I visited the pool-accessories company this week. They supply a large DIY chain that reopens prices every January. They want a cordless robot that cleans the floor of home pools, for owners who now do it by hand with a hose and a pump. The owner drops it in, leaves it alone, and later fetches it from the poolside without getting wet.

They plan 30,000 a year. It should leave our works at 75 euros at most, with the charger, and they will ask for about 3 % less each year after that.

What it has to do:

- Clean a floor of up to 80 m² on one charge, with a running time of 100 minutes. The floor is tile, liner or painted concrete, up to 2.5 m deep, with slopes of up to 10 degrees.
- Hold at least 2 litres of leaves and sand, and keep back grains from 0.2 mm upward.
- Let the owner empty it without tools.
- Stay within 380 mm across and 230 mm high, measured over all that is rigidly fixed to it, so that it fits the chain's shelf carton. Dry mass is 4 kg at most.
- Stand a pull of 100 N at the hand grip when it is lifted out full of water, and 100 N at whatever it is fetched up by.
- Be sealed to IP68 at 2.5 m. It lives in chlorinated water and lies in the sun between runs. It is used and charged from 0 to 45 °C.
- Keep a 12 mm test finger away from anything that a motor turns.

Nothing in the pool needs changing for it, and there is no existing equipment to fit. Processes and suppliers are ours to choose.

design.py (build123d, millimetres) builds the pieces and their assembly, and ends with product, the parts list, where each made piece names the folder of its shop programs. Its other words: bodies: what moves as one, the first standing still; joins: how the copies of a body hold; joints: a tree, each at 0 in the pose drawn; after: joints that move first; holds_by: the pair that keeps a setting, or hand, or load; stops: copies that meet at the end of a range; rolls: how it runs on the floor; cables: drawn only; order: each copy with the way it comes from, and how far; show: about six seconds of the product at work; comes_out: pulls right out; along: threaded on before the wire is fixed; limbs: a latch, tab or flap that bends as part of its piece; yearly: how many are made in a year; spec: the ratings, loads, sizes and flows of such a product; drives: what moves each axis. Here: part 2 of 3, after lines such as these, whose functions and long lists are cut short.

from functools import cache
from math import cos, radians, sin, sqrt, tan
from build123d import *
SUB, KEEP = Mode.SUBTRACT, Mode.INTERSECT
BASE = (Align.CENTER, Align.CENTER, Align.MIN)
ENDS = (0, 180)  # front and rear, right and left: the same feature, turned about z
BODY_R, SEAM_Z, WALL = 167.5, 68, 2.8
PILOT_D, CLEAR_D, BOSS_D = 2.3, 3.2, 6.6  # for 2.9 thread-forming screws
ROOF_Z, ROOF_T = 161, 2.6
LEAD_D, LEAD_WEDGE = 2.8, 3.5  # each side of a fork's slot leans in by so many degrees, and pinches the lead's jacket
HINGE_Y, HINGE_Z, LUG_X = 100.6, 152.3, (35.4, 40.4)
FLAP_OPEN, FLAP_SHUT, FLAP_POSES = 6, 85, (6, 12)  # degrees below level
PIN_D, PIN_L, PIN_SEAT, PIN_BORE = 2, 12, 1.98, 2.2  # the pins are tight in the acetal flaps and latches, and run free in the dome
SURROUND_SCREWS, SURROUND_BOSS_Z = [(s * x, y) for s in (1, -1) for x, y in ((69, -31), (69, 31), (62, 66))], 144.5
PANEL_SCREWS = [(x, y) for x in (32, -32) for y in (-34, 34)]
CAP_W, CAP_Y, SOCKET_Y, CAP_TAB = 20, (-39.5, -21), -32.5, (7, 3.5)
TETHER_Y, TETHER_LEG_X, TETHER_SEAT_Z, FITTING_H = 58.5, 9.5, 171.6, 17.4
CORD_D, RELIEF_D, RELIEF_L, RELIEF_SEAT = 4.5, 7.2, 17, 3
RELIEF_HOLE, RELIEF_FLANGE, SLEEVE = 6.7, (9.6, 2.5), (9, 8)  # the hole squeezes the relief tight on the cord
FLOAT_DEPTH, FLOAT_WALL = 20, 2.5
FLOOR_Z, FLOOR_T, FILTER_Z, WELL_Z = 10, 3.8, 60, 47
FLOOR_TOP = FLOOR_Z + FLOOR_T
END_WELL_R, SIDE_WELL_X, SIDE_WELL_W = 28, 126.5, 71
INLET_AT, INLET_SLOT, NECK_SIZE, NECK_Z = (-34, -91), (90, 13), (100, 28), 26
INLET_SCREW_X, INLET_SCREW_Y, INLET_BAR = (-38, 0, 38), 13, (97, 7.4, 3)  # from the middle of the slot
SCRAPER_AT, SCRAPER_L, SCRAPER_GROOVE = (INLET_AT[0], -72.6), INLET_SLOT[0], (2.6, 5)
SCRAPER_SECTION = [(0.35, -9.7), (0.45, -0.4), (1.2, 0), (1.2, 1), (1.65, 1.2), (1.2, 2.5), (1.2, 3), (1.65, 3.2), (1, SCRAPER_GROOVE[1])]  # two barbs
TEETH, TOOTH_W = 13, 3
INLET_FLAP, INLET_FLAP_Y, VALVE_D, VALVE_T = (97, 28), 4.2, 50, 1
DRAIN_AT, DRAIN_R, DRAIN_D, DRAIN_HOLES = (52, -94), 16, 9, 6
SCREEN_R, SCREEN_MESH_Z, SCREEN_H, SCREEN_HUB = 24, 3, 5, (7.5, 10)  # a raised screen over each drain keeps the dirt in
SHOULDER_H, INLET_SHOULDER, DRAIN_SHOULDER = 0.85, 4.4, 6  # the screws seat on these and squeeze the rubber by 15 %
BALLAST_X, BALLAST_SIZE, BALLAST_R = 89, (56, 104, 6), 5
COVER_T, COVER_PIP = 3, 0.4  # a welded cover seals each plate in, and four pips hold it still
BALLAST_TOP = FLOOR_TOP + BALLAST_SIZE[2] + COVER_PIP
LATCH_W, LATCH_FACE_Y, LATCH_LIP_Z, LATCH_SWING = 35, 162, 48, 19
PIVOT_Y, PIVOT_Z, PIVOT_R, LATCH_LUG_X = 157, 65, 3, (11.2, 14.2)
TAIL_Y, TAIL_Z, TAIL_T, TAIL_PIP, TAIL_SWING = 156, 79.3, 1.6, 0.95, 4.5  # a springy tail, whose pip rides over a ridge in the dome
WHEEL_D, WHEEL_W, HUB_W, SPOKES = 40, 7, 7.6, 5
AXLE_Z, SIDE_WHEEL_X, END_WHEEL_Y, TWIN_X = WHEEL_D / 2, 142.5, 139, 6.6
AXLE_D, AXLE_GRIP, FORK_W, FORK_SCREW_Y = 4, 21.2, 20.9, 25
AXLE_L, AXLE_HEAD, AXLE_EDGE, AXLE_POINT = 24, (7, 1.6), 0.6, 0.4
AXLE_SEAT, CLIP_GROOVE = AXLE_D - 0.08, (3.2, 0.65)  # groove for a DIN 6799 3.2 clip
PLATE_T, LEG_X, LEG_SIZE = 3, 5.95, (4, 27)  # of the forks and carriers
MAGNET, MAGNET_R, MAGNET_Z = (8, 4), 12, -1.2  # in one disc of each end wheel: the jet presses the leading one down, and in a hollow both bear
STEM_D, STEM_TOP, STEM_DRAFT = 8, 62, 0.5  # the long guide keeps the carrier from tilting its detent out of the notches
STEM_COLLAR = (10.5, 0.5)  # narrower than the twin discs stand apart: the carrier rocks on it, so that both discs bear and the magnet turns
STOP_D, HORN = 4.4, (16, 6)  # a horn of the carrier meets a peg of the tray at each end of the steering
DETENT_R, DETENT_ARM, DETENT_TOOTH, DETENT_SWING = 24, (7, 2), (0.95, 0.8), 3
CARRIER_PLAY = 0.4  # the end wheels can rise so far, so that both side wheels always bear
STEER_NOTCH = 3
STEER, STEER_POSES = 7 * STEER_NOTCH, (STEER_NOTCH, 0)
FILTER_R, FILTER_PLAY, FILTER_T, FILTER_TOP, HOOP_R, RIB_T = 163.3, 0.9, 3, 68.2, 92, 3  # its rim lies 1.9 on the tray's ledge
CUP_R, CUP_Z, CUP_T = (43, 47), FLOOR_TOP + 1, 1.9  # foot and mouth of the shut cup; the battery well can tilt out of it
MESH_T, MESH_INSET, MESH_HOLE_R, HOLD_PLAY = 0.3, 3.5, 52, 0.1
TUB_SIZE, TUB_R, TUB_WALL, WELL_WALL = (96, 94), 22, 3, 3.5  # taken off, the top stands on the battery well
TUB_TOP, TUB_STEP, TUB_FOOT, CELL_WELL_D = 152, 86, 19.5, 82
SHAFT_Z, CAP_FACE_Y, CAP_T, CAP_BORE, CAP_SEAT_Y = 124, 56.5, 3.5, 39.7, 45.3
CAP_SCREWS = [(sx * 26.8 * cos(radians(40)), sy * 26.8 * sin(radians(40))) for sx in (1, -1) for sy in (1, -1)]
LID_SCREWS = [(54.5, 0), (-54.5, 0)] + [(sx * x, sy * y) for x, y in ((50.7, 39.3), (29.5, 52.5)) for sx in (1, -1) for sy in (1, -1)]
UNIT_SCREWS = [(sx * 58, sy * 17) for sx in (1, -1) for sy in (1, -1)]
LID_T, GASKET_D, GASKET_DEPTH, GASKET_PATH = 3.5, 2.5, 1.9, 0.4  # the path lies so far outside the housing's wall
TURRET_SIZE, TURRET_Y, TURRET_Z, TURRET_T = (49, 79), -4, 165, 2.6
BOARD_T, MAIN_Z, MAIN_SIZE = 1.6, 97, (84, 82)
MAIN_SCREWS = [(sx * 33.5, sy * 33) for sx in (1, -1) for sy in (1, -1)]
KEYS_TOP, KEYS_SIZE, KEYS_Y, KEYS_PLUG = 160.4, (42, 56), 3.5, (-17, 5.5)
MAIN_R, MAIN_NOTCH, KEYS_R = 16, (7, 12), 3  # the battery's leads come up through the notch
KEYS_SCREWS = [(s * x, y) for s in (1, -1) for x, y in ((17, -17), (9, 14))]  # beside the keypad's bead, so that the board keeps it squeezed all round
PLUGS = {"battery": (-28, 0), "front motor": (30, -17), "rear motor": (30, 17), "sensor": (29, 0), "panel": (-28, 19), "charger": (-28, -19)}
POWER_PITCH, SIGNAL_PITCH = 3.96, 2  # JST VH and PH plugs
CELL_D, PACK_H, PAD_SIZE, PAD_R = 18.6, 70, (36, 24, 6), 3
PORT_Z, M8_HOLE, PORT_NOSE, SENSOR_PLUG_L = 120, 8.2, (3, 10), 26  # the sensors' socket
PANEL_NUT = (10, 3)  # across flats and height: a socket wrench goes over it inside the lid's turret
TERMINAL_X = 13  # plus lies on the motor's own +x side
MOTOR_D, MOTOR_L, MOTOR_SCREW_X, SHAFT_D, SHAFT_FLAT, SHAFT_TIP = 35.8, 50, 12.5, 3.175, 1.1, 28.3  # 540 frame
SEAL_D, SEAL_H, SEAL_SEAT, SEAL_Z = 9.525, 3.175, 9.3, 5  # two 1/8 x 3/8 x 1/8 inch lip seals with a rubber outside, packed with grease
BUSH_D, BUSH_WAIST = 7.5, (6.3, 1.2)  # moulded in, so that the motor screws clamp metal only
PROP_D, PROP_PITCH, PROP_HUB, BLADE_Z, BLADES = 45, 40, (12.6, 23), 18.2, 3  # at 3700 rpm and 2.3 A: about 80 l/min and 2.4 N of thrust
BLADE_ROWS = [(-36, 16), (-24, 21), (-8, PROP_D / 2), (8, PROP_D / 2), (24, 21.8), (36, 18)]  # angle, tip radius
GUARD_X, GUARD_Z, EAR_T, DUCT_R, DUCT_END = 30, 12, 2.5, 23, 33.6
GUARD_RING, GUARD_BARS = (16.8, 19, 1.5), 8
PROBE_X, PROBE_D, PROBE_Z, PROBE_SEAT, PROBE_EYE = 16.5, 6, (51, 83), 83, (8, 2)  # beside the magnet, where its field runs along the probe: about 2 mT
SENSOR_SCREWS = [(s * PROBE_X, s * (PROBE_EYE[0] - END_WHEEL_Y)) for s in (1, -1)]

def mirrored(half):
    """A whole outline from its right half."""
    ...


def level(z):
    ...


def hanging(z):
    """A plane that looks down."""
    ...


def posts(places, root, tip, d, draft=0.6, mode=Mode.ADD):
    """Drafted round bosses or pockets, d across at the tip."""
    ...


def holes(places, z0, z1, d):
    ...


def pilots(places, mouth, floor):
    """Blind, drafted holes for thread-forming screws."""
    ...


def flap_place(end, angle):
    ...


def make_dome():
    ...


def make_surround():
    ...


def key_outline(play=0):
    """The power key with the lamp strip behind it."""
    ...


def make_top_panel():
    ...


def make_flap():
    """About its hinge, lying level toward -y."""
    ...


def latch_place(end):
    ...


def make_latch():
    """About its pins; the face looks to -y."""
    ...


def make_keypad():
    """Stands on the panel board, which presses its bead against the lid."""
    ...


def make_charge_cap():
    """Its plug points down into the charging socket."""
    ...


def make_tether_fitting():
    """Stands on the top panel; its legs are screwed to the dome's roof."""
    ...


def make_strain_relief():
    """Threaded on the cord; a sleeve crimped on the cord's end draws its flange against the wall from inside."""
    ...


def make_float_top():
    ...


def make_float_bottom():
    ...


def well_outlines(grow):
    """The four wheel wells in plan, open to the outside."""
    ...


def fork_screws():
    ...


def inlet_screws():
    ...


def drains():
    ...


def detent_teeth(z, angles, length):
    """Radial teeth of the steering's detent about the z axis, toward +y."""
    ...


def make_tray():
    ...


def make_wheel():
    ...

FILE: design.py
def make_fork():
    """About the axle."""
    top, root = WELL_Z - AXLE_Z, LEG_X + 0.55
    with BuildPart() as fork:
        with BuildSketch(level(top - PLATE_T)):
            RectangleRounded(2 * LEG_X + LEG_SIZE[0] + 0.5, 2 * FORK_SCREW_Y + 10, 5)
        extrude(amount=PLATE_T)
        with BuildSketch(hanging(top - 2)):
            with GridLocations(2 * LEG_X, 0, 2, 1):
                Rectangle(*LEG_SIZE)
        extrude(amount=top + 5.5, taper=0.5)
        fillet(edges().filter_by(Axis.X).group_by(Axis.Z)[0], 4)
        with Locations(Pos(root, 0, 0) * Rot(0, 90, 0), Pos(-root, 0, 0) * Rot(0, -90, 0)):
            Cone(4.7, 4.4, FORK_W / 2 - root, align=BASE)
        with BuildSketch(Plane.YZ.offset(root), Plane.YZ.offset(-root - 3)):  # the groove above the hub
            with Locations((0, 14.5)):
                RectangleRounded(8, 15, 2)
        extrude(amount=3, mode=SUB)
        Cylinder(AXLE_SEAT / 2, AXLE_GRIP + 2, rotation=(0, 90, 0), mode=SUB)
        holes([(0, FORK_SCREW_Y), (0, -FORK_SCREW_Y)], top - 4, top + 1, CLEAR_D)
    return fork.part


def make_carrier():
    """About the axle; the detent's arm points to +y."""
    top = WELL_Z - AXLE_Z
    with BuildPart() as carrier:
        with BuildSketch(level(top - CARRIER_PLAY - STEM_COLLAR[1] - PLATE_T)):
            Circle(10)
            with Locations((0, HORN[1] / 2)):
                RectangleRounded(2 * HORN[0] + 5, HORN[1], 1.5)
            with Locations((0, HORN[1] + 10)):
                Rectangle(30, 20, mode=SUB)
        extrude(amount=PLATE_T)
        with BuildSketch(hanging(top - 2)):  # the web between the discs
            with Locations((0, 2)):
                RectangleRounded(3.8, 15.5, 1)
        extrude(amount=top + 5, taper=0.6)
        with Locations(Rot(0, 90, 0), Rot(0, -90, 0)):
            Cone(4.7, 4.5, TWIN_X - HUB_W / 2 - 0.2, align=BASE)
        posts([(0, 0)], top - 1, top - CARRIER_PLAY, STEM_COLLAR[0])
        posts([(0, 0)], top - 1, STEM_TOP - AXLE_Z, STEM_D, STEM_DRAFT)
        chamfer(faces().sort_by(Axis.Z)[-1].edges(), 0.4)
        with BuildSketch(level(top - 0.9 - DETENT_ARM[1])):  # detent
            with Locations((0, DETENT_R / 2 + 1.5)):
                RectangleRounded(DETENT_ARM[0], DETENT_R + 1, 1)
        extrude(amount=DETENT_ARM[1])
        with BuildSketch(level(top - 1)):
            with Locations((0, DETENT_R)):
                Rectangle(4.2, 2.9)
        extrude(amount=0.95, taper=5)
        add(detent_teeth(top - 0.03, (-STEER_NOTCH, 0, STEER_NOTCH), 2.4))
        Cylinder(AXLE_SEAT / 2, 10, rotation=(0, 90, 0), mode=SUB)
        posts([(0, 0)], STEM_TOP - AXLE_Z + 1, top - 1.5, PILOT_D - 0.2, 0.5, SUB)
    return carrier.part


def make_axle():
    """The head bears on z = 0; the shank points to -z."""
    with BuildPart() as axle:
        with Locations((0, 0, -AXLE_L)):
            Cylinder(AXLE_D / 2, AXLE_L, align=BASE)
        Cylinder(AXLE_HEAD[0] / 2, AXLE_HEAD[1], align=BASE)
        fillet(edges().filter_by(GeomType.CIRCLE).sort_by(Axis.Z)[-1], AXLE_EDGE)
        chamfer(edges().filter_by(GeomType.CIRCLE).sort_by(Axis.Z)[0], AXLE_POINT)
        with BuildSketch(level(-AXLE_GRIP - CLIP_GROOVE[1])):
            Circle(AXLE_D)
            Circle(CLIP_GROOVE[0] / 2, mode=SUB)
        extrude(amount=CLIP_GROOVE[1], mode=SUB)
    return axle.part


def make_inlet_flap():
    """About the middle of the slot that it covers."""
    with BuildPart() as flap:
        with BuildSketch():
            with Locations((0, INLET_FLAP_Y)):
                RectangleRounded(*INLET_FLAP, 3)
            with Locations(*[(x, INLET_SCREW_Y) for x in INLET_SCREW_X]):
                Circle(INLET_SHOULDER / 2, mode=SUB)
        extrude(amount=VALVE_T)
    return flap.part


def make_inlet_bar():
    """Clamps an inlet flap along its hinge."""
    with BuildPart() as bar:
        with BuildSketch():
            RectangleRounded(*INLET_BAR[:2], 2)
        extrude(amount=INLET_BAR[2], taper=1.5)
        holes([(x, 0) for x in INLET_SCREW_X], -1, INLET_BAR[2] + 1, CLEAR_D)
    return bar.part


def make_drain_mesh():
    with BuildPart() as mesh:
        with BuildSketch():
            Circle(SCREEN_R - 2)
            Circle(SCREEN_HUB[0] - 2.5, mode=SUB)
        extrude(amount=MESH_T)
    return mesh.part


def make_drain_screen():
    """Its mesh lies on z = 0; the drain's screw draws its rim down on the tray's floor."""
    r, foot, top, (land, high) = SCREEN_R, -SCREEN_MESH_Z, SCREEN_H - SCREEN_MESH_Z, SCREEN_HUB
    with BuildPart() as screen:
        with BuildSketch(Plane.XZ):
            Polygon((r - 1.7, foot), (r - 0.1, foot), (r, 0), (r - 0.1, top), (r - 3.6, top), (r - 3.7, 0), (r - 1.8, 0), align=None)
            Polygon((0, foot), (BOSS_D / 2, foot), (BOSS_D / 2 + 0.1, 0), (land, 0), (land - 0.1, top), (BOSS_D / 2 + 0.1, top), (BOSS_D / 2, foot + high), (0, foot + high), align=None)
        revolve()
        with BuildSketch():
            with PolarLocations(land - 1, DRAIN_HOLES, 180 / DRAIN_HOLES):
                Rectangle(r - land - 1, 2, align=(Align.MIN, Align.CENTER))
        extrude(amount=top, taper=2)
        add(make_drain_mesh(), mode=SUB)
        pilots([(0, 0)], foot - 1, foot + high - 1.8)
    return screen.part


def make_drain_valve():
    with BuildPart() as valve:
        with BuildSketch():
            Circle(VALVE_D / 2)
            Circle(DRAIN_SHOULDER / 2 + 0.1, mode=SUB)
        extrude(amount=VALVE_T)
    return valve.part


def make_scraper():
    with BuildPart() as scraper:
        with BuildSketch(Plane.YZ):
            Polygon(*mirrored(SCRAPER_SECTION), align=None)
        extrude(amount=SCRAPER_L / 2, both=True)
        pitch = (SCRAPER_L - TOOTH_W) / (TEETH - 1)
        with BuildSketch(Plane.XZ):
            with Locations((0, -6.4)):
                with GridLocations(pitch, 0, TEETH - 1, 1):
                    RectangleRounded(pitch - TOOTH_W, 12, 1.2)
        extrude(amount=2, both=True, mode=SUB)
    return scraper.part


def make_ballast_plate():
    with BuildPart() as plate:
        with BuildSketch():
            RectangleRounded(*BALLAST_SIZE[:2], BALLAST_R)
        extrude(amount=BALLAST_SIZE[2])
    return plate.part


def make_ballast_cover():
    with BuildPart() as cover:
        with BuildSketch(level(-3)):
            RectangleRounded(BALLAST_SIZE[0] + 9, BALLAST_SIZE[1] + 9, 9)
        extrude(amount=3 + COVER_T, taper=1.5)
        fillet(faces().sort_by(Axis.Z)[-1].edges(), 1.5)
        with BuildSketch(level(-3)):
            RectangleRounded(BALLAST_SIZE[0] + 5.4, BALLAST_SIZE[1] + 5.4, 7.2)
        extrude(amount=3, taper=1.5, mode=SUB)
        posts([(sx * BALLAST_SIZE[0] / 3, sy * BALLAST_SIZE[1] / 3) for sx in (1, -1) for sy in (1, -1)], 0, -COVER_PIP, 1.5, 40)
    return cover.part


def filter_outline(inset):
    with BuildSketch() as outline:
        Circle(FILTER_R - inset)
        add(well_outlines(0.5 + inset), mode=SUB)
        fillet(vertices().filter_by(lambda v: abs(Vector(v).length - FILTER_R + inset) < 0.01), 3)
    return outline.sketch


def make_filter_mesh():
    with BuildPart() as mesh:
        extrude(filter_outline(MESH_INSET), amount=MESH_T)
        holes([(0, 0)], -1, 1, 2 * MESH_HOLE_R)
    return mesh.part


def make_filter_frame():
    """Its seat lies on z = 0; the cup hangs down round the battery well."""
    high, drop, (foot, mouth_r) = FILTER_TOP - FILTER_Z, CUP_Z - FILTER_Z, CUP_R
    waist = mouth_r + CUP_T + (foot - mouth_r) * high / (high - drop)
    with BuildPart() as frame:
        extrude(filter_outline(0), amount=high, taper=1)
        extrude(hanging(high + 1) * filter_outline(2.4), amount=high + 1 - FILTER_T, taper=1, mode=SUB)
        extrude(filter_outline(7), amount=high, mode=SUB)
        with BuildSketch(Plane.XZ):
            Polygon((mouth_r, high), (foot, drop + CUP_T), (0, drop + CUP_T), (0, drop), (foot + CUP_T - 0.8, drop), (foot + CUP_T, drop + 1), (waist + 0.8, 0), (MESH_HOLE_R + 4, 0),
                    (MESH_HOLE_R + 4, FILTER_T), (mouth_r + CUP_T + 0.2, FILTER_T), (mouth_r + CUP_T, high), align=None)
        revolve()
        with BuildSketch():  # a hoop; spokes from the cup to the rim and the wells, and short ones between them
            Circle(HOOP_R + RIB_T / 2)
            Circle(HOOP_R - RIB_T / 2, mode=SUB)
            with PolarLocations(HOOP_R, 8, 22.5):
                Rectangle(FILTER_R - 1 - HOOP_R, RIB_T, align=(Align.MIN, Align.CENTER))
            for angle in range(0, 360, 45):
                reach = FILTER_R if angle % 90 else END_WHEEL_Y - END_WELL_R - 0.5 if angle % 180 else SIDE_WELL_X - 0.5
                with Locations(Rot(0, 0, angle) * Pos(mouth_r + 0.8, 0)):
                    Rectangle(reach - 1 - mouth_r - 0.8, RIB_T, align=(Align.MIN, Align.CENTER))
        extrude(amount=high - 1.5, taper=1.5)
        add(make_filter_mesh(), mode=SUB)
    return frame.part


# ---------------------------------------------------------------- drive unit

def tub_outline(grow):
    with BuildSketch() as outline:
        RectangleRounded(TUB_SIZE[0] + 2 * grow, TUB_SIZE[1] + 2 * grow, TUB_R + grow)
    return outline.sketch


def flange_outline(screws, ears=()):
    with BuildSketch() as outline:
        add(tub_outline(5.5))
        with Locations(*screws):
            Circle(4.2)
        if ears:
            with Locations(*[(x - (4 if x > 0 else -4), y) for x, y in ears]):
                SlotCenterToCenter(8, 8.4)
    return outline.sketch


def shaft_place(end):
    """On a motor's face, z along its shaft and y up."""
    return Rot(0, 0, end) * Pos(0, -CAP_FACE_Y, SHAFT_Z) * Rot(90, 0, 0)


def wall_place(end, inward=0):
    """On the housing's drafted side wall at the sensor socket's height, z outward."""
    return Rot(0, 0, end) * Pos(TUB_SIZE[0] / 2 - (TUB_TOP - PORT_Z) * tan(radians(1)), 0, PORT_Z) * Rot(0, 91, 0) * Pos(0, 0, -inward)


def make_drive_housing():
    floor = TUB_FOOT + WELL_WALL
    with BuildPart() as collar:  # seat of a motor cap
        with BuildSketch(level(CAP_SEAT_Y - CAP_FACE_Y)):
            Circle(24.2)
            with Locations(*CAP_SCREWS):
                Circle(BOSS_D / 2)
        extrude(amount=CAP_FACE_Y - CAP_SEAT_Y, taper=0.6)
    with BuildPart() as bores:
        posts([(0, 0)], 1, -15, CAP_BORE)
        with Locations(*[(x, y, -7.5) for x, y in CAP_SCREWS]):
            Cylinder(PILOT_D / 2, 8.5, align=BASE)
    with BuildPart() as room:
        extrude(hanging(TUB_TOP) * tub_outline(-TUB_WALL), amount=TUB_TOP - TUB_STEP - TUB_WALL, taper=1)
        posts([(0, 0)], TUB_STEP + TUB_WALL + 1, floor, CELL_WELL_D - 2 * WELL_WALL - 2.2, 1)
        fillet(faces().sort_by(Axis.Z)[0].edges(), 2)
        with BuildSketch(level(floor - 1)):  # the battery's cradle
            with GridLocations(2 * CELL_D, 2 * CELL_D + 21, 2, 2):
                Rectangle(2.2, 20)
            with GridLocations(3 * CELL_D + 17, CELL_D, 2, 2):
                Rectangle(16, 2.2)
        extrude(amount=36, taper=0.5, mode=SUB)
        posts(MAIN_SCREWS, TUB_STEP, MAIN_Z, BOSS_D, mode=SUB)
    with BuildPart() as housing:
        extrude(hanging(TUB_TOP) * tub_outline(0), amount=TUB_TOP - TUB_STEP, taper=1)
        fillet(faces().sort_by(Axis.Z)[0].edges(), 3)
        posts([(0, 0)], TUB_STEP + 1, TUB_FOOT, CELL_WELL_D - 2.2, 1)
        fillet(faces().sort_by(Axis.Z)[0].edges(), 5)
        extrude(level(TUB_TOP - 3) * flange_outline(LID_SCREWS, UNIT_SCREWS), amount=3)
        posts(LID_SCREWS, TUB_TOP - 1, TUB_TOP - 8, BOSS_D)
        with BuildSketch(*[Plane(Rot(0, 0, end) * Plane.XZ.offset(y).location) for end in ENDS for _, y in UNIT_SCREWS[:2]]):  # gussets under the ears
            Polygon((46, TUB_TOP - 17), (54.5, TUB_TOP - 4), (54.5, TUB_TOP - 2), (46, TUB_TOP - 2), align=None)
        extrude(amount=1, both=True)
        with BuildSketch(hanging(TUB_STEP + 1)):  # ribs that keep the filter's cup down
            with PolarLocations(45.5, 4, 45):
                Rectangle(12, 2.4)
        extrude(amount=TUB_STEP + 1 - FILTER_TOP - HOLD_PLAY, taper=0.6)
        add(room.part, mode=SUB)
        with Locations(*map(shaft_place, ENDS)):
            add(collar.part)
            add(bores.part, mode=SUB)
        with Locations(wall_place(0)):
            Cylinder(M8_HOLE / 2, 10, mode=SUB)
        pilots(LID_SCREWS, TUB_TOP + 1, TUB_TOP - 9)
        holes(UNIT_SCREWS, TUB_TOP - 4, TUB_TOP + 1, CLEAR_D)
        pilots(MAIN_SCREWS, MAIN_Z + 1, TUB_STEP + TUB_WALL)
    return housing.part


def make_drive_lid():
    """Its sealing face lies on z = 0."""
    top, board = TURRET_Z - TUB_TOP, KEYS_TOP - TUB_TOP
    with BuildPart() as lid:
        extrude(flange_outline(LID_SCREWS), amount=LID_T, taper=2)
        extrude(hanging(0) * tub_outline(-TUB_WALL - 0.2), amount=3, taper=4)  # spigot
        with BuildSketch(level(LID_T)):
            with Locations((0, TURRET_Y)):
                RectangleRounded(*TURRET_SIZE, 7)
        extrude(amount=top - LID_T, taper=1)
        extrude(level(-4) * tub_outline(-TUB_WALL - 2.2), amount=4.5, taper=2, mode=SUB)
        with BuildSketch():
            with Locations((0, TURRET_Y)):
                RectangleRounded(TURRET_SIZE[0] - 4.8, TURRET_SIZE[1] - 4.8, 4.6)
        extrude(amount=top - TURRET_T, taper=1, mode=SUB)
        with BuildSketch(level(LID_T)):  # a rib keeps the rim flat between the screws
            add(tub_outline(GASKET_PATH + 1.5))
            add(tub_outline(GASKET_PATH - 1.5), mode=SUB)
        extrude(amount=2.4)
        with BuildSketch():  # the gasket's groove
            add(tub_outline(GASKET_PATH + 1.65))
            add(tub_outline(GASKET_PATH - 1.65), mode=SUB)
        extrude(amount=GASKET_DEPTH, mode=SUB)
        posts(KEYS_SCREWS, top - 1, board, 6)
        posts(KEYS_SCREWS, top - 1, top + 3.7, 6)
        extrude(level(top - TURRET_T - 1) * key_outline(0.15), amount=TURRET_T + 2, mode=SUB)
        pilots(KEYS_SCREWS, board - 1, board + 7)
        holes([(0, SOCKET_Y)], 0, top + 1, M8_HOLE)
        holes(LID_SCREWS, -1, LID_T + 1, CLEAR_D)
    return lid.part


def make_lid_gasket():
    with BuildPart() as gasket:
        path = tub_outline(GASKET_PATH).wire()
        with BuildSketch(Plane(path @ 0, z_dir=path % 0)):
            Circle(GASKET_D / 2)
        sweep(path=path)
    return gasket.part


def make_motor_cap():
    """The motor's face lies on z = 0, the water above."""
    guard = [(GUARD_X, 0), (-GUARD_X, 0)]
    with BuildPart() as cap:
        with BuildSketch():
            Circle(25.3)
            with Locations(*CAP_SCREWS):
                Circle(3.7)
            SlotCenterToCenter(2 * GUARD_X, 8)
        extrude(amount=CAP_T, taper=2)
        posts([(0, 0)], 0, -4, CAP_BORE - 0.2, 1.5)  # spigot
        posts([(0, 0)], -5, 0, MOTOR_D + 0.5, 1, SUB)
        posts([(0, 0)], CAP_T - 1, SEAL_Z + 2 * SEAL_H + 0.4, 14.5, 3)
        posts(guard, CAP_T - 1, GUARD_Z, BOSS_D)
        with BuildSketch():  # groove for an O-ring 42 x 2
            Circle(23.35)
            Circle(20.65, mode=SUB)
        extrude(amount=1.5, mode=SUB)
        holes([(0, 0)], -1, 3.7, 13.1)  # the motor's pilot
        holes([(0, 0)], 0, SEAL_Z + 1, 4.5)
        posts([(0, 0)], SEAL_Z + 8, SEAL_Z, SEAL_SEAT - 0.06, 0.5, SUB)
        posts([(0, 0)], SEAL_Z + 2 * SEAL_H + 0.5, SEAL_Z + 2 * SEAL_H - 0.2, SEAL_SEAT - 0.1, 30, SUB)  # lead-in
        holes(CAP_SCREWS, -1, CAP_T + 1, CLEAR_D)
        with GridLocations(2 * MOTOR_SCREW_X, 0, 2, 1):
            add(make_bush(0), mode=SUB)
        pilots(guard, GUARD_Z + 1, 2.5)
    return cap.part


def blade_section(angle, corners):
    """A flat outline through the axis, carried along the blades' helix."""
    place = Rot(0, 0, angle) * Pos(0, 0, BLADE_Z - PROP_PITCH * angle / 360) * Plane.XZ.location
    return Face(Wire.make_polygon(corners)).moved(place)


def make_propeller():
    with BuildPart() as blade:
        loft([blade_section(angle, [(3.5, -1.2), (tip, -0.6), (tip, 0.6), (3.5, 1.2)]) for angle, tip in BLADE_ROWS])
    with BuildPart() as propeller:
        with Locations((0, 0, PROP_HUB[0])):
            Cone(4.3, 4.5, 4, align=BASE)
        with Locations((0, 0, PROP_HUB[0] + 4)):
            Cylinder(4.5, PROP_HUB[1] + 0.5 - PROP_HUB[0] - 4, align=BASE)
        with PolarLocations(0, BLADES):
            add(blade.part)
        with BuildSketch():  # the bore has the shaft's flat
            Circle(1.6)
            with Locations((SHAFT_FLAT + 1.02, 0)):
                Rectangle(2, 4, mode=SUB)
        extrude(amount=30, mode=SUB)
    return propeller.part


def ear_outline():
    with BuildSketch() as outline:
        Circle(DUCT_R + 2.5)
        SlotCenterToCenter(2 * GUARD_X, 8)
        with GridLocations(2 * GUARD_X, 0, 2, 1):
            Circle(CLEAR_D / 2, mode=SUB)
    return outline.sketch


def make_guard():
    with BuildPart() as bar:
        with BuildSketch(Plane.XZ):
            Polygon((GUARD_RING[0] + 0.1, CAP_T + 1.2), (GUARD_RING[1] - 0.2, CAP_T + 1.2), (DUCT_R + 2.2, GUARD_Z + 0.5), (DUCT_R - 0.1, GUARD_Z + 0.5), align=None)
        extrude(amount=1, both=True)
        with BuildSketch(hanging(GUARD_Z + 1)):
            Rectangle(60, 1.9)
        extrude(amount=10, taper=0.8, mode=KEEP)
    with BuildPart() as guard:
        extrude(level(GUARD_Z) * ear_outline(), amount=EAR_T)
        posts([(0, 0)], GUARD_Z + EAR_T, GUARD_Z + EAR_T + 1, 2 * DUCT_R + 2.3, 2)  # pilot for the duct
        posts([(0, 0)], GUARD_Z + EAR_T + 2, GUARD_Z, 2 * DUCT_R - 0.2, 1, SUB)
        with BuildSketch(level(CAP_T + 0.1)):
            Circle(GUARD_RING[1])
            Circle(GUARD_RING[0], mode=SUB)
        extrude(amount=GUARD_RING[2])
        with PolarLocations(0, GUARD_BARS, 180 / GUARD_BARS):
            add(bar.part)
    return guard.part


def duct_body(wall):
    """The water's way (wall 0.2) or the duct round it: a shroud, then a ramp up to the nozzle."""
    start = GUARD_Z + EAR_T
    with BuildPart() as body:
        posts([(0, 0)], start - (wall < 2), DUCT_END + (wall < 2), 2 * (DUCT_R - 0.2 + wall), 1)
        split(bisect_by=Plane((0, 0, DUCT_END - 2.2 + wall), z_dir=(0, -0.28, 1)), keep=Keep.BOTTOM)
    return body.part


def make_duct():
    start = GUARD_Z + EAR_T
    with BuildPart() as duct:
        add(duct_body(2.2))
        extrude(level(start) * ear_outline(), amount=EAR_T, taper=1.5)
        add(duct_body(0.2), mode=SUB)
        with BuildSketch(level(DUCT_END - 5)):  # the exit
            Circle(DUCT_R - 0.5)
            with Locations((0, 1.5)):
                Rectangle(60, 30, align=(Align.CENTER, Align.MAX), mode=SUB)
        extrude(amount=6, mode=SUB)
        with BuildSketch(hanging(DUCT_END)):  # two vanes keep fingers out
            with Locations((4.8, -12), (-4.8, -12)):
                Rectangle(1.6, 23)
        extrude(amount=3, taper=1)
        holes([(0, 0)], start - 1, start + 1.1, 2 * DUCT_R + 2.5)
    return duct.part


def make_main_board():
    with BuildPart() as board:
        with BuildSketch():
            RectangleRounded(*MAIN_SIZE, MAIN_R)
            with Locations((-MAIN_SIZE[0] / 2, 0)):
                RectangleRounded(2 * MAIN_NOTCH[0], MAIN_NOTCH[1], 2, mode=SUB)
            with Locations(*MAIN_SCREWS):
                Circle(CLEAR_D / 2, mode=SUB)
        extrude(amount=BOARD_T)
    return board.part


def make_panel_board():
    with BuildPart() as board:
        with BuildSketch():
            with Locations((0, KEYS_Y)):
                RectangleRounded(*KEYS_SIZE, KEYS_R)
            with Locations(*KEYS_SCREWS):
                Circle(CLEAR_D / 2, mode=SUB)
        extrude(amount=BOARD_T)
    return board.part


def make_battery_pad():
    with BuildPart() as pad:
        with BuildSketch():
            RectangleRounded(*PAD_SIZE[:2], PAD_R)
        extrude(amount=PAD_SIZE[2])
    return pad.part


# ---------------------------------------------------------------- bought parts

def make_motor_stator():
    with BuildPart() as can:
        with Locations((0, 0, -MOTOR_L)):
            Cylinder(MOTOR_D / 2, MOTOR_L, align=BASE)
        chamfer(edges().filter_by(GeomType.CIRCLE), 0.8)
        Cylinder(6.5, 3.5, align=BASE)
        with Locations((0, 0, -MOTOR_L - 3)):
            Cylinder(5, 3, align=BASE)
        for x, width in ((TERMINAL_X, 4.8), (-TERMINAL_X, 2.8)):  # plus is the wider terminal
            with Locations((x, 0, -MOTOR_L - 4)):
                Box(0.8, width, 4, align=BASE)
        holes([(0, 0)], -46, -6, 24)
        holes([(0, 0)], -MOTOR_L - 2, 4, SHAFT_D + 0.045)
        holes([(MOTOR_SCREW_X, 0), (-MOTOR_SCREW_X, 0)], -5, 1, 3)
    return can.part


def make_motor_rotor():
    with BuildPart() as rotor:
        with BuildSketch(Plane.XZ):
            r = SHAFT_D / 2
            Polygon((0, -51.5), (r, -51.5), (r, -45.8), (4, -45.8), (4, -38), (11.6, -38), (11.6, -9), (3, -9), (3, -6.2), (r, -6.2),
                    (r, PROP_HUB[1]), (1.5, PROP_HUB[1]), (1.5, SHAFT_TIP), (0, SHAFT_TIP), align=None)
        revolve()
        with Locations((SHAFT_FLAT + 1, 0, PROP_HUB[0])):
            Box(2, 4, 20, align=BASE, mode=SUB)
    return rotor.part


def make_ring(bore, outside, high):
    """Washers, sleeves and the lip seal."""
    with BuildPart() as part:
        Cylinder(outside / 2, high, align=BASE)
        holes([(0, 0)], 0, high, bore)
    return part.part


def make_bush(bore=CLEAR_D):
    with BuildPart() as bush:
        low, high = (CAP_T - BUSH_WAIST[1]) / 2, (CAP_T + BUSH_WAIST[1]) / 2
        with BuildSketch(Plane.XZ):
            Polygon((bore / 2, 0), (BUSH_D / 2, 0), (BUSH_D / 2, low), (BUSH_WAIST[0] / 2, low), (BUSH_WAIST[0] / 2, high), (BUSH_D / 2, high), (BUSH_D / 2, CAP_T), (bore / 2, CAP_T), align=None)
        revolve()
    return bush.part


def make_o_ring(bore, cord):
    with BuildPart() as part:
        Torus((bore + cord) / 2, cord / 2)
    return part.part


def make_screw(length, d=2.9, point=2.3):
    with BuildPart() as screw:
        with BuildSketch(Plane.XZ):
            Polygon((0, -length), (d / 2 - point / 2, -length), (d / 2, point - length), (d / 2, 0), (2.75, 0), (2.75, 1.4), (1.8, 2.4), (0, 2.4), align=None)
        revolve()
        with BuildSketch(hanging(2.4)):
            Rectangle(3, 0.8)
            Rectangle(0.8, 3)
        extrude(amount=1.3, mode=SUB)
    return screw.part


def make_nut(d, flats, high):
    with BuildPart() as nut:
        with BuildSketch():
            RegularPolygon(flats / 2, 6, major_radius=False)
            Circle(d / 2, mode=SUB)
        extrude(amount=high)
    return nut.part


def make_lock_nut():
    with BuildPart() as nut:
        add(make_nut(3, 5.5, 2.4))
        with Locations((0, 0, 2.4)):
            add(make_ring(3, 5.2, 1.6))
    return nut.part


def make_clip():
    with BuildPart() as clip:
        add(make_ring(CLIP_GROOVE[0], 7, 0.6))
        with Locations((3, 0, 0)):
            Box(6, 2.7, 2, mode=SUB)
    return clip.part


def make_rod(d, length):
    """Pins and magnets."""
    with BuildPart() as rod:
        Cylinder(d / 2, length, align=BASE)
        chamfer(edges().filter_by(GeomType.CIRCLE), 0.2)
    return rod.part


def make_wheel_sensor():
    """Its eye bears on z = 0 from below."""
    with BuildPart() as sensor:
        with Locations((0, 0, PROBE_Z[0] - PROBE_SEAT)):
            add(make_rod(PROBE_D, PROBE_Z[1] - PROBE_Z[0]))
        with BuildSketch(hanging(0)):
            with Locations((PROBE_EYE[0] / 2, 0)):
                SlotCenterToCenter(PROBE_EYE[0], 8)
        extrude(amount=PROBE_EYE[1])
        holes([(PROBE_EYE[0], 0)], -3, 1, CLEAR_D)
    return sensor.part


def make_battery():
    with BuildPart() as pack:
        with BuildSketch():
            with GridLocations(CELL_D, CELL_D, 3, 2):
                Circle(CELL_D / 2)
            Rectangle(2 * CELL_D + 6, CELL_D + 6)
        extrude(amount=PACK_H - 4)
        with BuildSketch(level(PACK_H - 4)):  # protection board under the sleeve
            RectangleRounded(2.7 * CELL_D, 1.7 * CELL_D, 7)
        extrude(amount=4)
    return pack.part


def make_socket():
    """For a 5.5 x 2.1 plug."""
    with BuildPart() as socket:
        with BuildSketch(Plane.XZ):
            Polygon((0, -13), (3.3, -13), (3.3, -8), (4, -8), (4, 0), (6.5, 0), (6.5, 2), (2.9, 2), (2.9, -7.5), (1, -7.5), (1, -1.5), (0, -1.5), align=None)
        revolve()
        with Locations((2, 0, -16), (-2, 0, -16)):
            Box(0.6, 2, 3, align=BASE)
    return socket.part


def make_sensor_socket():
    with BuildPart() as socket:
        with BuildSketch():
            RegularPolygon(6, 6, major_radius=False)
        extrude(amount=PORT_NOSE[0])
        with Locations((0, 0, -8)):
            Cylinder(4, 8 + PORT_NOSE[1], align=BASE)
    return socket.part


def make_sensor_plug():
    """Its coupling nut screws on to the socket's nose."""
    with BuildPart() as plug:
        with BuildSketch(Plane.XZ):
            deep = PORT_NOSE[1] - PORT_NOSE[0] - 1
            Polygon((4, 0), (5.2, 0), (5.2, 9), (4.6, 9), (4.2, SENSOR_PLUG_L), (0, SENSOR_PLUG_L), (0, deep), (4, deep), align=None)
        revolve()
    return plug.part


def make_desiccant():
    with BuildPart() as bag:
        Box(18, 44, 6, align=BASE)
        fillet(faces().sort_by(Axis.Z)[-1].edges(), 2.5)
    return bag.part


# ---------------------------------------------------------------- places

FLIP = Rot(180, 0, 0)
ALONG_X = Rot(0, 90, 0)
FLOAT_AT, FLOAT_AXIS, FLOAT_ACROSS = Vector(218.5, -192, 31.7), Vector(-0.42, -0.83, 0.36).normalized(), Vector(0.9, -0.42, 0.02)
FLOAT = Plane(FLOAT_AT, FLOAT_ACROSS - FLOAT_AXIS * FLOAT_ACROSS.dot(FLOAT_AXIS), FLOAT_AXIS).location
SHAFTS = [shaft_place(end) for end in ENDS]
FLAPS = [flap_place(end, angle) for end, angle in zip(ENDS, FLAP_POSES)]
FORKS = [Rot(0, 0, end) * Pos(SIDE_WHEEL_X, 0, AXLE_Z) for end in ENDS]
CARRIERS = [Rot(0, 0, end) * Pos(0, -END_WHEEL_Y, AXLE_Z) * Rot(0, 0, angle) for end, angle in zip(ENDS, STEER_POSES)]

WHEELS = [place * Rot(0, -90, 0) for place in FORKS] + [place * Rot(0, 0, end) * Pos(TWIN_X, 0, 0) * Rot(0, -90, 0) for place in CARRIERS for end in ENDS]
AXLES = [place * Pos(width / 2, 0, 0) * ALONG_X for places, width in ((FORKS, FORK_W), (CARRIERS, AXLE_GRIP)) for place in places]
RELIEFS = [Pos(0, TETHER_Y, TETHER_SEAT_Z + FITTING_H - RELIEF_SEAT), FLOAT * Pos(0, 0, RELIEF_SEAT - FLOAT_DEPTH) * FLIP]
INLETS = [Rot(0, 0, end) * Pos(*INLET_AT, NECK_Z) for end in ENDS]
LATCHES = [latch_place(end) for end in ENDS]
PROBES = [Rot(0, 0, end) * Pos(PROBE_X, -END_WHEEL_Y, PROBE_SEAT) * Rot(0, 0, 90) for end in ENDS]

if __name__ == "__main__":
    wheel, fork, carrier, axle, clip = make_wheel(), make_fork(), make_carrier(), make_axle(), make_clip()
    flap, latch, relief, pin = make_flap(), make_latch(), make_strain_relief(), make_rod(PIN_D, PIN_L)
    inlet_flap, valve, scraper, ballast, cover = make_inlet_flap(), make_drain_valve(), make_scraper(), make_ballast_plate(), make_ballast_cover()
    stator, rotor, cap, propeller, guard, duct = make_motor_stator(), make_motor_rotor(), make_motor_cap(), make_propeller(), make_guard(), make_duct()
    screw, short_screw, long_screw, motor_screw = make_screw(9.5), make_screw(8), make_screw(13), make_screw(8, 3, 0.4)
    washer, sealing_washer, lip_seal, o_ring = make_ring(CLEAR_D, 12, 1), make_ring(3.6, 7.5, 1), make_ring(3.1, SEAL_D, SEAL_H), make_o_ring(42, 2)
    lock_nut, thin_nut, magnet, sleeve = make_lock_nut(), make_nut(8, *PANEL_NUT), make_rod(*MAGNET), make_ring(CORD_D, *SLEEVE)
    inlet_bar, screen, drain_mesh, bush, sensor = make_inlet_bar(), make_drain_screen(), make_drain_mesh(), make_bush(), make_wheel_sensor()
    assembly = Compound(children=[
        Pos() * make_tray(),  # Tray-1
        *[Pos(x, 0, FLOOR_TOP) * ballast for x in (BALLAST_X, -BALLAST_X)],  # Ballast plate
        *[Pos(x, 0, BALLAST_TOP) * cover for x in (BALLAST_X, -BALLAST_X)],  # Ballast cover
        *[place * inlet_flap for place in INLETS],  # Inlet flap
        *[place * Pos(0, INLET_SCREW_Y, SHOULDER_H) * inlet_bar for place in INLETS],  # Inlet bar
        *[Pos(x, y, NECK_Z + SHOULDER_H + INLET_BAR[2]) * screw for x, y in inlet_screws()],  # Inlet screw
        *[Rot(0, 0, end) * Pos(*SCRAPER_AT, FLOOR_Z) * scraper for end in ENDS],  # Scraper
        *[Pos(x, y, FLOOR_TOP + SCREEN_MESH_Z) * screen for x, y in drains()],  # Drain screen
        *[Pos(x, y, FLOOR_TOP + SCREEN_MESH_Z) * drain_mesh for x, y in drains()],  # Drain mesh
        *[Pos(x, y, FLOOR_Z - VALVE_T) * valve for x, y in drains()],  # Drain valve
        *[Pos(*at) * washer for at in [(0, -END_WHEEL_Y, STEM_TOP), (0, END_WHEEL_Y, STEM_TOP), *[(x, y, FLOOR_Z - SHOULDER_H - 1) for x, y in drains()]]],  # Washer
        *[Pos(x, y, FLOOR_Z - SHOULDER_H - 1) * FLIP * long_screw for x, y in drains()],  # Drain screw
        *[place * fork for place in FORKS],  # Fork
        *[Pos(x, y, WELL_Z - PLATE_T) * FLIP * screw for x, y in fork_screws()],  # Fork screw
        *[place * carrier for place in CARRIERS],  # Carrier
        *[Pos(0, y, STEM_TOP + 1) * screw for y in (-END_WHEEL_Y, END_WHEEL_Y)],  # Carrier screw
        *[place * wheel for place in WHEELS],  # Wheel
        *[place * Pos(MAGNET_R, 0, MAGNET_Z) * magnet for place in WHEELS[2::2]],  # Magnet
        *[place * axle for place in AXLES],  # Axle
        *[place * Pos(0, 0, -AXLE_GRIP - 0.62) * Rot(0, 0, 180) * clip for place in AXLES],  # Axle clip
        Pos(0, 0, FILTER_Z) * make_filter_frame(),  # Filter frame-1
        Pos(0, 0, FILTER_Z) * make_filter_mesh(),  # Filter mesh-1
        Pos() * make_dome(),  # Dome-1
        Pos() * make_surround(),  # Surround-1
        *[Pos(x, y, SURROUND_BOSS_Z - ROOF_T) * FLIP * long_screw for x, y in SURROUND_SCREWS],  # Surround screw
        Pos() * make_top_panel(),  # Top panel-1
        *[Pos(x, y, ROOF_Z - ROOF_T) * FLIP * screw for x, y in PANEL_SCREWS],  # Panel screw
        Pos(0, TETHER_Y, TETHER_SEAT_Z) * make_tether_fitting(),  # Tether fitting-1
        *[Pos(x, TETHER_Y, ROOF_Z - ROOF_T) * FLIP * long_screw for x in (TETHER_LEG_X, -TETHER_LEG_X)],  # Tether screw
        *[place * relief for place in RELIEFS],  # Strain relief
        *[place * Pos(0, 0, -RELIEF_FLANGE[1] - SLEEVE[1]) * sleeve for place in RELIEFS],  # Stop sleeve
        FLOAT * make_float_top(),  # Float top-1
        FLOAT * make_float_bottom(),  # Float bottom-1
        *[place * flap for place in FLAPS],  # Flap
        *[place * Pos(s * LUG_X[1], 0, 0) * Rot(0, -90 * s, 0) * pin for place in FLAPS for s in (1, -1)],  # Flap pin
        *[place * latch for place in LATCHES],  # Latch
        *[place * Pos(s * LATCH_LUG_X[1], 0, 0) * Rot(0, -90 * s, 0) * pin for place in LATCHES for s in (1, -1)],  # Latch pin
        *[place * sensor for place in PROBES],  # Wheel sensor
        *[Pos(x, y, PROBE_SEAT - PROBE_EYE[1]) * FLIP * screw for x, y in SENSOR_SCREWS],  # Sensor screw
        Pos() * make_drive_housing(),  # Drive housing-1
        *[Pos(x, y, TUB_TOP - 3) * FLIP * screw for x, y in UNIT_SCREWS],  # Unit screw
        Pos(0, 0, TUB_FOOT + WELL_WALL) * make_battery(),  # Battery-1
        Pos(0, 0, MAIN_Z + 1 - PAD_SIZE[2]) * make_battery_pad(),  # Battery pad-1
        Pos(0, 0, MAIN_Z) * make_main_board(),  # Main board-1
        *[Pos(x, y, MAIN_Z + BOARD_T) * short_screw for x, y in MAIN_SCREWS],  # Board screw
        wall_place(0) * make_sensor_socket(),  # Sensor socket-1
        wall_place(0, -PORT_NOSE[0] - 1) * make_sensor_plug(),  # Sensor plug-1
        wall_place(0, TUB_WALL) * FLIP * thin_nut,  # Thin nut-1
        wall_place(0, TUB_WALL) * Pos(-18.5, 0, 0) * FLIP * make_desiccant(),  # Desiccant-1
        *[place * cap for place in SHAFTS],  # Motor cap
        *[place * Pos(s * MOTOR_SCREW_X, 0, 0) * bush for place in SHAFTS for s in (1, -1)],  # Motor bush
        *[place * Pos(0, 0, 0.75) * o_ring for place in SHAFTS],  # Cap O-ring
        *[place * Pos(x, y, CAP_T) * screw for place in SHAFTS for x, y in CAP_SCREWS],  # Cap screw
        *[place * Pos(0, 0, SEAL_Z + k * SEAL_H) * lip_seal for place in SHAFTS for k in (0, 1)],  # Shaft seal
        *[place * stator for place in SHAFTS],  # Motor stator
        *[place * rotor for place in SHAFTS],  # Motor rotor
        *[place * Pos(s * MOTOR_SCREW_X, 0, CAP_T) * sealing_washer for place in SHAFTS for s in (1, -1)],  # Sealing washer
        *[place * Pos(s * MOTOR_SCREW_X, 0, CAP_T + 1) * motor_screw for place in SHAFTS for s in (1, -1)],  # Motor screw
        *[place * propeller for place in SHAFTS],  # Propeller
        *[place * Pos(0, 0, PROP_HUB[1] + 0.5) * lock_nut for place in SHAFTS],  # Propeller nut
        *[place * guard for place in SHAFTS],  # Guard
        *[place * duct for place in SHAFTS],  # Duct
        *[place * Pos(s * GUARD_X, 0, GUARD_Z + 2 * EAR_T) * long_screw for place in SHAFTS for s in (1, -1)],  # Duct screw
        Pos(0, 0, TUB_TOP) * make_drive_lid(),  # Drive lid-1
        Pos(0, 0, TUB_TOP + GASKET_DEPTH / 2) * make_lid_gasket(),  # Lid gasket-1
        *[Pos(x, y, TUB_TOP + LID_T) * screw for x, y in LID_SCREWS],  # Lid screw
        Pos(0, 0, KEYS_TOP) * make_keypad(),  # Keypad-1
        Pos(0, 0, KEYS_TOP - BOARD_T) * make_panel_board(),  # Panel board-1
        *[Pos(x, y, KEYS_TOP - BOARD_T) * FLIP * short_screw for x, y in KEYS_SCREWS],  # Board screw
        Pos(0, SOCKET_Y, TURRET_Z) * make_socket(),  # Charging socket-1
        Pos(0, SOCKET_Y, TURRET_Z - TURRET_T) * FLIP * thin_nut,  # Thin nut-2
        Pos(0, SOCKET_Y, TURRET_Z) * make_charge_cap(),  # Charge cap-1
    ])


# ---------------------------------------------------------------- product

BLACK, GREY, LIGHT_GREY, TEAL = "#151515 plastic", "#454545 plastic", "#565656 plastic", "#55b8b4 plastic"
A4 = "stainless steel 316"
UP, DOWN = [0, 0, 1], [0, 0, -1]
OUT = ([0, -1, 0], [0, 1, 0])  # along the front and the rear shaft
SIDES = ("front", "rear")
(FRONT_OPEN, FRONT_SHUT), (REAR_OPEN, REAR_SHUT) = FLAP_RANGES = [[FLAP_OPEN - pose, FLAP_SHUT - pose] for pose in FLAP_POSES]
MOTOR = "brushed DC motor RS-540, 12 V 30 W, 0.05 N m at 4000 rpm, with suppression capacitors and keyed terminals"


def made(name, material, finish, **more):
    return {name: {"folder": name.lower().replace(" ", "_"), "material": material, "finish": finish, **more}}


def copies(name, *numbers):
    return [f"{name}-{n}" for n in numbers]


def spot(place, *point):
    return list((place * Pos(*point)).position)


def way(place, *direction):
    return list((place * Pos(*direction)).position - place.position)


def put(what, side, travel):
    return {"put": [what] if isinstance(what, str) else what, "from": side, "travel": travel}


def lead(d, colour, *points):
    """A cable on the top through points, heading from each one's neighbour to the next."""
    p = [Vector(q) for q in points]
    return {"d": d, "finish": f"{colour} rubber", "through": [["top", list(q), list((p[min(k + 1, len(p) - 1)] - p[max(k - 1, 0)]).normalized())] for k, q in enumerate(p)]}


def wheel_steps(k, holder, wheels, place):
    """Wheels, axle and clip on a fork or carrier."""
    side, back = way(place, 1, 0, 0), way(place, -1, 0, 0)
    discs = [put(wheels[0], DOWN, 45)] if len(wheels) == 1 else [put(wheels[0], side, 15), put(wheels[1], back, 15)]
    return [{"put": [holder]}, *discs, put(f"Axle-{k}", side, 35), put(f"Axle clip-{k}", DOWN, 10)]


def motor_steps(k):
    out, back = OUT[k - 1], OUT[2 - k]
    return [{"put": copies("Motor bush", 2 * k - 1, 2 * k)}, put(f"Motor cap-{k}", out, 25), put(f"Shaft seal-{2 * k - 1}", out, 15), put(f"Shaft seal-{2 * k}", out, 12),
            put(f"Cap O-ring-{k}", back, 10), put([f"Motor stator-{k}", f"Motor rotor-{k}"], back, 40),
            put(copies("Sealing washer", 2 * k - 1, 2 * k), out, 30), put(copies("Motor screw", 2 * k - 1, 2 * k), out, 30)]


def pump_steps(k):
    out = OUT[k - 1]
    return [put(f"Guard-{k}", out, 30), put(f"Propeller-{k}", out, 25), put(f"Propeller nut-{k}", out, 12), put(f"Duct-{k}", out, 20), put(copies("Duct screw", 2 * k - 1, 2 * k), out, 30)]


BOARD_TOP, KEYS_UNDER, TERMINAL_Y = MAIN_Z + BOARD_T, KEYS_TOP - BOARD_T, CAP_FACE_Y - MOTOR_L - 3
TETHER = [(0, 60, 218), (15, 70, 233), (52, 90, 251), (104, 99, 233), (164, 95, 187), (205, 69, 138), (218, 26, 89), (214, -24, 46), (219, -54, 21), (231, -62, 11),
          (245, -58, 8), (260, -54, 5), (262, -35, 3), (242, -27, 3), (233, -46, 3), (249, -67, 3), (280, -86, 3), (314, -97, 3), (322, -78, 3), (299, -63, 5),
          (271, -76, 9), (255, -109, 12), (246, -139, 15)]
CORD_END = -RELIEF_FLANGE[1] - SLEEVE[1]
tether = lead(CORD_D, "black", spot(RELIEFS[0], 0, 0, CORD_END), spot(RELIEFS[0], 0, 0, RELIEF_L), *TETHER, spot(RELIEFS[1], 0, 0, RELIEF_L + 2), spot(RELIEFS[1], 0, 0, CORD_END))
for point in tether["through"][9:]:
    point[0] = "tray"


def plug(name, along=0, up=0):
    return (PLUGS[name][0], PLUGS[name][1] + along, BOARD_TOP + up)


def motor_leads(side, s):
    """Red goes to each motor's own plus terminal, which lies near the plug on the front motor and far from it on the rear one."""
    near = [(TERMINAL_X, s * TERMINAL_Y, SHAFT_Z), (20, s * 4.5, SHAFT_Z), (26, s * 12, SHAFT_Z - 4)]
    far = [(-TERMINAL_X, s * TERMINAL_Y, SHAFT_Z), (-7, s * 2.5, SHAFT_Z + 8), (6, s * 2.5, SHAFT_Z + 12), (23, s * 5, SHAFT_Z + 11), (32, s * 15, SHAFT_Z)]
    return [lead(1.6, colour, *route, plug(f"{side} motor", pin, 10), plug(f"{side} motor", pin))
            for colour, route, pin in (("red", far if s > 0 else near, -s * POWER_PITCH / 2), ("black", near if s > 0 else far, s * POWER_PITCH / 2))]


def sensor_lead(probe, s, *route):
    """From a probe through the dome's forks to the plug."""
    end = PORT_NOSE[0] + 1 + SENSOR_PLUG_L
    return lead(LEAD_D, "black", spot(probe, 0, 0, 0), *route,
                (102, s * 52, 113), (102, s * 18, 118), spot(wall_place(0), 0, s * 2.5, end + 10), spot(wall_place(0), 0, s * 1.5, end))


product = {
    "name": "Cordless jet-driven pool floor cleaning robot",
    "yearly": 30000,
    "pieces": {
        **made("Dome", "ASA", BLACK), **made("Tray", "ASA", GREY), **made("Surround", "ASA", LIGHT_GREY), **made("Top panel", "ASA", BLACK),
        **made("Flap", "acetal (POM)", TEAL), **made("Latch", "acetal (POM)", TEAL),
        **made("Keypad", "silicone", "#3c3c3c translucent rubber"), **made("Charge cap", "silicone", "#3c3c3c rubber"),
        **made("Tether fitting", "PA6-GF30", BLACK), **made("Strain relief", "TPU", "black rubber"),
        **made("Float top", "ASA", GREY), **made("Float bottom", "ASA", BLACK),
        **made("Wheel", "acetal (POM)", BLACK), **made("Fork", "acetal (POM)", BLACK), **made("Carrier", "acetal (POM)", BLACK), **made("Axle", A4, "blackened steel"),
        **made("Inlet flap", "silicone", "white rubber"), **made("Drain valve", "silicone", "orange rubber"), **made("Scraper", "TPE", "black rubber"),
        **made("Inlet bar", "ASA", GREY), **made("Drain screen", "PP", "light grey plastic"), **made("Drain mesh", "fabric", "white fabric"),  # as the filter's
        **made("Ballast plate", "mild steel S235", "black paint"), **made("Ballast cover", "ASA", GREY),
        **made("Filter frame", "PP", "light grey plastic"), **made("Filter mesh", "fabric", "white fabric"),  # 180 micron polyester, drawn without its pores
        **made("Drive housing", "ABS", "#d8dcd0 plastic"), **made("Drive lid", "PP-GF30", "#d8dcd0 plastic"), **made("Motor cap", "PP-GF30", "#d8dcd0 plastic"),
        **made("Lid gasket", "silicone", "orange rubber"), **made("Propeller", "PA6-GF30", "#d9c890 plastic"), **made("Guard", "PC", "clear"), **made("Duct", "ASA", BLACK),
        **made("Main board", "FR4", "green"), **made("Panel board", "FR4", "green"), **made("Battery pad", "foam", "black foam"),
        "Motor stator": {"bought": MOTOR, "material": "steel", "finish": "zinc steel", "grams": 115,
                         "threads": [{"male": False, "d": 3, "pitch": 0.5, "from": [x, 0, 0], "to": [x, 0, -5]} for x in (MOTOR_SCREW_X, -MOTOR_SCREW_X)]},
        "Motor rotor": {"bought": MOTOR, "material": A4, "finish": "stainless steel", "grams": 60,  # only its shaft is stainless
                        "threads": [{"male": True, "d": 3, "pitch": 0.5, "from": [0, 0, PROP_HUB[1]], "to": [0, 0, SHAFT_TIP]}]},
        "Battery": {"bought": "lithium-ion battery pack 3S2P 18650, 11.1 V 5.2 Ah, with protection and thermistor", "finish": "blue plastic", "grams": 310},
        "Shaft seal": {"bought": "spring-loaded lip seal 1/8 x 3/8 x 1/8 inch, FKM", "material": "rubber FKM", "finish": "brown rubber", "grams": 0.4},
        "Cap O-ring": {"bought": "ORING 42x2", "material": "rubber EPDM"},
        "Sealing washer": {"bought": "bonded seal M3, 3.6 x 7.5 x 1, A4 with an EPDM lip", "material": A4, "finish": "stainless steel", "grams": 0.2},
        "Stop sleeve": {"bought": "crimp stop sleeve 9 x 8 for 4.5 cord, A4", "material": A4, "finish": "stainless steel", "grams": 3},
        "Charging socket": {"bought": "sealed DC socket 5.5 x 2.1, IP68, 12.6 V 2 A, M8 with flange seal", "material": "PA6", "finish": "black plastic", "grams": 3,
                            "threads": [{"male": True, "d": 8, "pitch": 1, "from": [0, 0, 0], "to": [0, 0, -8]}]},
        "Sensor socket": {"bought": "panel connector M8, 4 pole, IP68, with flange seal and a lead to a keyed plug", "material": "PA6", "finish": "black plastic", "grams": 3,
                          "threads": [{"male": True, "d": 8, "pitch": 1, "from": [0, 0, a], "to": [0, 0, b]} for a, b in ((0, -8), PORT_NOSE)]},
        "Sensor plug": {"bought": "moulded cable connector M8, 4 pole, IP68, on the leads of both wheel sensors", "material": "PA6", "finish": "black plastic", "grams": 4,
                        "threads": [{"male": False, "d": 8, "pitch": 1, "from": [0, 0, 0], "to": [0, 0, PORT_NOSE[1] - PORT_NOSE[0] - 1]}]},
        "Motor bush": {"bought": "mould-in compression limiter 3.2 x 7.5 x 3.5, knurled and grooved, A4", "material": A4, "finish": "stainless steel", "grams": 0.9},
        "Thin nut": {"bought": "panel nut M8 x 1 for sockets, 10 across flats, 3 high, A4", "material": A4, "finish": "stainless steel", "grams": 1,
                     "threads": [{"male": False, "d": 8, "pitch": 1, "from": [0, 0, 0], "to": [0, 0, PANEL_NUT[1]]}]},
        "Wheel sensor": {"bought": "potted Hall sensor probe 6 x 32 with screw eye, omnipolar 1 mT, 5 V, IP68, with three-core lead", "material": "PA6", "finish": "black plastic", "grams": 5},
        "Magnet": {"bought": "MAGNET 8x4", "finish": "black plastic"},  # epoxy coated
        "Desiccant": {"bought": "silica gel sachet 5 g", "material": "card", "finish": "white", "grams": 5},
        **{f"{name} pin": {"bought": "grooved pin ISO 8741 2 x 12, A4", "material": A4, "finish": "stainless steel", "grams": 0.3} for name in ("Flap", "Latch")},  # its plain end runs in the lug
        "Axle clip": {"bought": "DIN6799 3.2", "material": A4},
        "Washer": {"bought": "wide washer 3.2 x 12 x 1, A4", "material": A4, "finish": "stainless steel", "grams": 0.8},
        "Propeller nut": {"bought": "ISO10511 M3", "material": A4},  # run up snug: the flat carries the torque
        "Motor screw": {"bought": "ISO7045 M3x8", "material": A4},  # with a locking patch
        "Board screw": {"bought": "TAPPING 2.9x8", "material": A4},
        **{f"{name} screw": {"bought": "TAPPING 2.9x13", "material": A4} for name in ("Tether", "Duct", "Surround", "Drain")},
        **{f"{name} screw": {"bought": "TAPPING 2.9x9.5", "material": A4} for name in ("Inlet", "Fork", "Carrier", "Panel", "Sensor", "Unit", "Cap", "Lid")},
    },
    "bodies": {
        "tray": ["Tray-1"],  # the loose filter, and the float that swims free on its cord, count with the tray
        "top": [f"{name}-{n + 1}" for name, count in {
            "Dome": 1, "Surround": 1, "Surround screw": len(SURROUND_SCREWS), "Top panel": 1, "Panel screw": 4, "Tether fitting": 1, "Tether screw": 2, "Strain relief": 1, "Stop sleeve": 1,
            "Wheel sensor": 2, "Sensor screw": 2, "Sensor plug": 1, "Sensor socket": 1, "Drive housing": 1, "Unit screw": 4, "Battery": 1, "Battery pad": 1, "Main board": 1, "Board screw": 8,
            "Thin nut": 2, "Desiccant": 1, "Motor cap": 2, "Motor bush": 4, "Cap O-ring": 2, "Cap screw": 8, "Shaft seal": 4, "Motor stator": 2, "Sealing washer": 4,
            "Motor screw": 4, "Guard": 2, "Duct": 2, "Duct screw": 4, "Drive lid": 1, "Lid gasket": 1, "Lid screw": len(LID_SCREWS), "Keypad": 1, "Panel board": 1,
            "Charging socket": 1, "Charge cap": 1}.items() for n in range(count)],
        **{f"{side} propeller": [f"Motor rotor-{k}", f"Propeller-{k}", f"Propeller nut-{k}"] for k, side in enumerate(SIDES, 1)},
        **{f"{side} {name.lower()}": [f"{name}-{k}", *copies(f"{name} pin", 2 * k - 1, 2 * k)] for name in ("Flap", "Latch") for k, side in enumerate(SIDES, 1)},
        **{f"{side} carrier": [f"Carrier-{k}", f"Carrier screw-{k}", f"Washer-{k}", f"Axle-{k + 2}", f"Axle clip-{k + 2}"] for k, side in enumerate(SIDES, 1)},
        "right wheel": ["Wheel-1"], "left wheel": ["Wheel-2"],
        **{f"{side} wheel 1": [f"Wheel-{2 * k + 1}", f"Magnet-{k}"] for k, side in enumerate(SIDES, 1)},
        **{f"{side} wheel 2": [f"Wheel-{2 * k + 2}"] for k, side in enumerate(SIDES, 1)},
    },
    "joins": [  # the stop sleeves are crimped on the cord, which is no piece
        *[[f"Axle-{k}", f"Fork-{k}", "press"] for k in (1, 2)], *[[f"Axle-{k + 2}", f"Carrier-{k}", "press"] for k in (1, 2)],
        *[[f"{name} pin-{k}", f"{name}-{(k + 1) // 2}", "press"] for name in ("Flap", "Latch") for k in (1, 2, 3, 4)],
        *[[f"Scraper-{k}", "Tray-1", "press"] for k in (1, 2)],
        *[[f"Ballast cover-{k}", "Tray-1", "weld"] for k in (1, 2)],  # ultrasonic, all round; the ridge that melts is not drawn
        *[[f"Drain mesh-{k}", f"Drain screen-{k}", "overmould"] for k in (1, 2)],
        *[[f"{name}-{k}", f"Motor cap-{(k + 1) // 2}", join] for name, join in (("Shaft seal", "press"), ("Motor bush", "overmould")) for k in (1, 2, 3, 4)],
        *[[f"Magnet-{k}", f"Wheel-{2 * k + 1}", "snap"] for k in (1, 2)], ["Charge cap-1", "Charging socket-1", "press"],
        ["Strain relief-1", "Tether fitting-1", "press"], ["Strain relief-2", "Float bottom-1", "press"], ["Float top-1", "Float bottom-1", "weld"],
        ["Filter mesh-1", "Filter frame-1", "overmould"], ["Filter frame-1", "Tray-1", "rests"],
        ["Desiccant-1", "Drive housing-1", "glue"], ["Battery pad-1", "Battery-1", "glue"],  # both stick by adhesive tape
    ],
    "joints": [
        # Shut, the two latches hold the top on; the hand holds it only once it is lifted
        {"name": "top", "type": "slide", "on": "tray", "moves": "top", "at": [0, 0, SEAM_Z], "axis": UP, "range": [0, 90], "comes_out": True, "holds_by": "hand",
         "after": {"front latch": LATCH_SWING, "rear latch": LATCH_SWING}},
        *[{"name": f"{side} propeller", "type": "hinge", "on": "top", "moves": f"{side} propeller", "at": spot(place, 0, 0, 0), "axis": out} for side, place, out in zip(SIDES, SHAFTS, OUT)],
        # No finger presses a latch's tail or a detent first: moving the latch or the carrier cams it aside
        *[{"name": f"{side} latch", "type": "hinge", "on": "top", "moves": f"{side} latch", "at": spot(place, 0, 0, 0), "axis": way(place, -1, 0, 0),
           "range": [0, LATCH_SWING], "after": {f"{side} tail": TAIL_SWING}, "holds_by": [f"Latch-{k}", "Dome-1"]} for k, (side, place) in enumerate(zip(SIDES, LATCHES), 1)],
        # Nothing holds a flap up: it swings free, its jet lifts it, and its weight and the other jet's suction shut it
        *[{"name": f"{side} flap", "type": "hinge", "on": "top", "moves": f"{side} flap", "at": spot(place, 0, 0, 0), "axis": way(place, 1, 0, 0),
           "range": swing, "holds_by": "posed"} for side, place, swing in zip(SIDES, FLAPS, FLAP_RANGES)],
        *[{"name": f"{side} steering", "type": "hinge", "on": "tray", "moves": f"{side} carrier", "at": spot(place, 0, 0, WELL_Z - AXLE_Z + 4), "axis": UP,
           "range": [-STEER - pose, STEER - pose], "after": {f"{side} detent": DETENT_SWING}, "holds_by": [f"Carrier-{k}", "Tray-1"]}
          for k, (side, place, pose) in enumerate(zip(SIDES, CARRIERS, STEER_POSES), 1)],
        *[{"name": f"{side} wheel", "type": "hinge", "on": "tray", "moves": f"{side} wheel", "at": spot(place, 0, 0, 0), "axis": [1, 0, 0]} for side, place in zip(("right", "left"), FORKS)],
        *[{"name": f"{side} wheel {n}", "type": "hinge", "on": f"{side} carrier", "moves": f"{side} wheel {n}", "at": spot(place, s * TWIN_X, 0, 0), "axis": way(place, 1, 0, 0)}
          for side, place in zip(SIDES, CARRIERS) for n, s in ((1, 1), (2, -1))],
    ],
    "limbs": [
        *[{"name": f"{side} tail", "of": f"Latch-{k}", "box": [[-2, -4, PIVOT_R + 0.2], [3, 5, 17]], "at": spot(place, 0, 0, PIVOT_R + 0.2),
           "axis": way(place, 0, -1, 0), "range": [0, TAIL_SWING]} for k, (side, place) in enumerate(zip(SIDES, LATCHES), 1)],
        *[{"name": f"{side} detent", "of": f"Carrier-{k}", "box": [[-4, 7, 22], [4, DETENT_R + 3, 30]], "at": spot(place, 0, 7, WELL_Z - AXLE_Z - 0.9 - DETENT_ARM[1] / 2),
           "axis": way(place, -1, 0, 0), "range": [0, DETENT_SWING]} for k, (side, place) in enumerate(zip(SIDES, CARRIERS), 1)],
        # An inlet flap curls rather than hinges; the drain valves curl open likewise when the robot is lifted out
        *[{"name": f"{side} inlet", "of": f"Inlet flap-{k}", "box": [[-50, -11, -1], [50, 9, 2]], "at": spot(place, 0, 9, VALVE_T / 2),
           "axis": way(place, -1, 0, 0), "range": [0, 50]} for k, (side, place) in enumerate(zip(SIDES, INLETS), 1)],
    ],
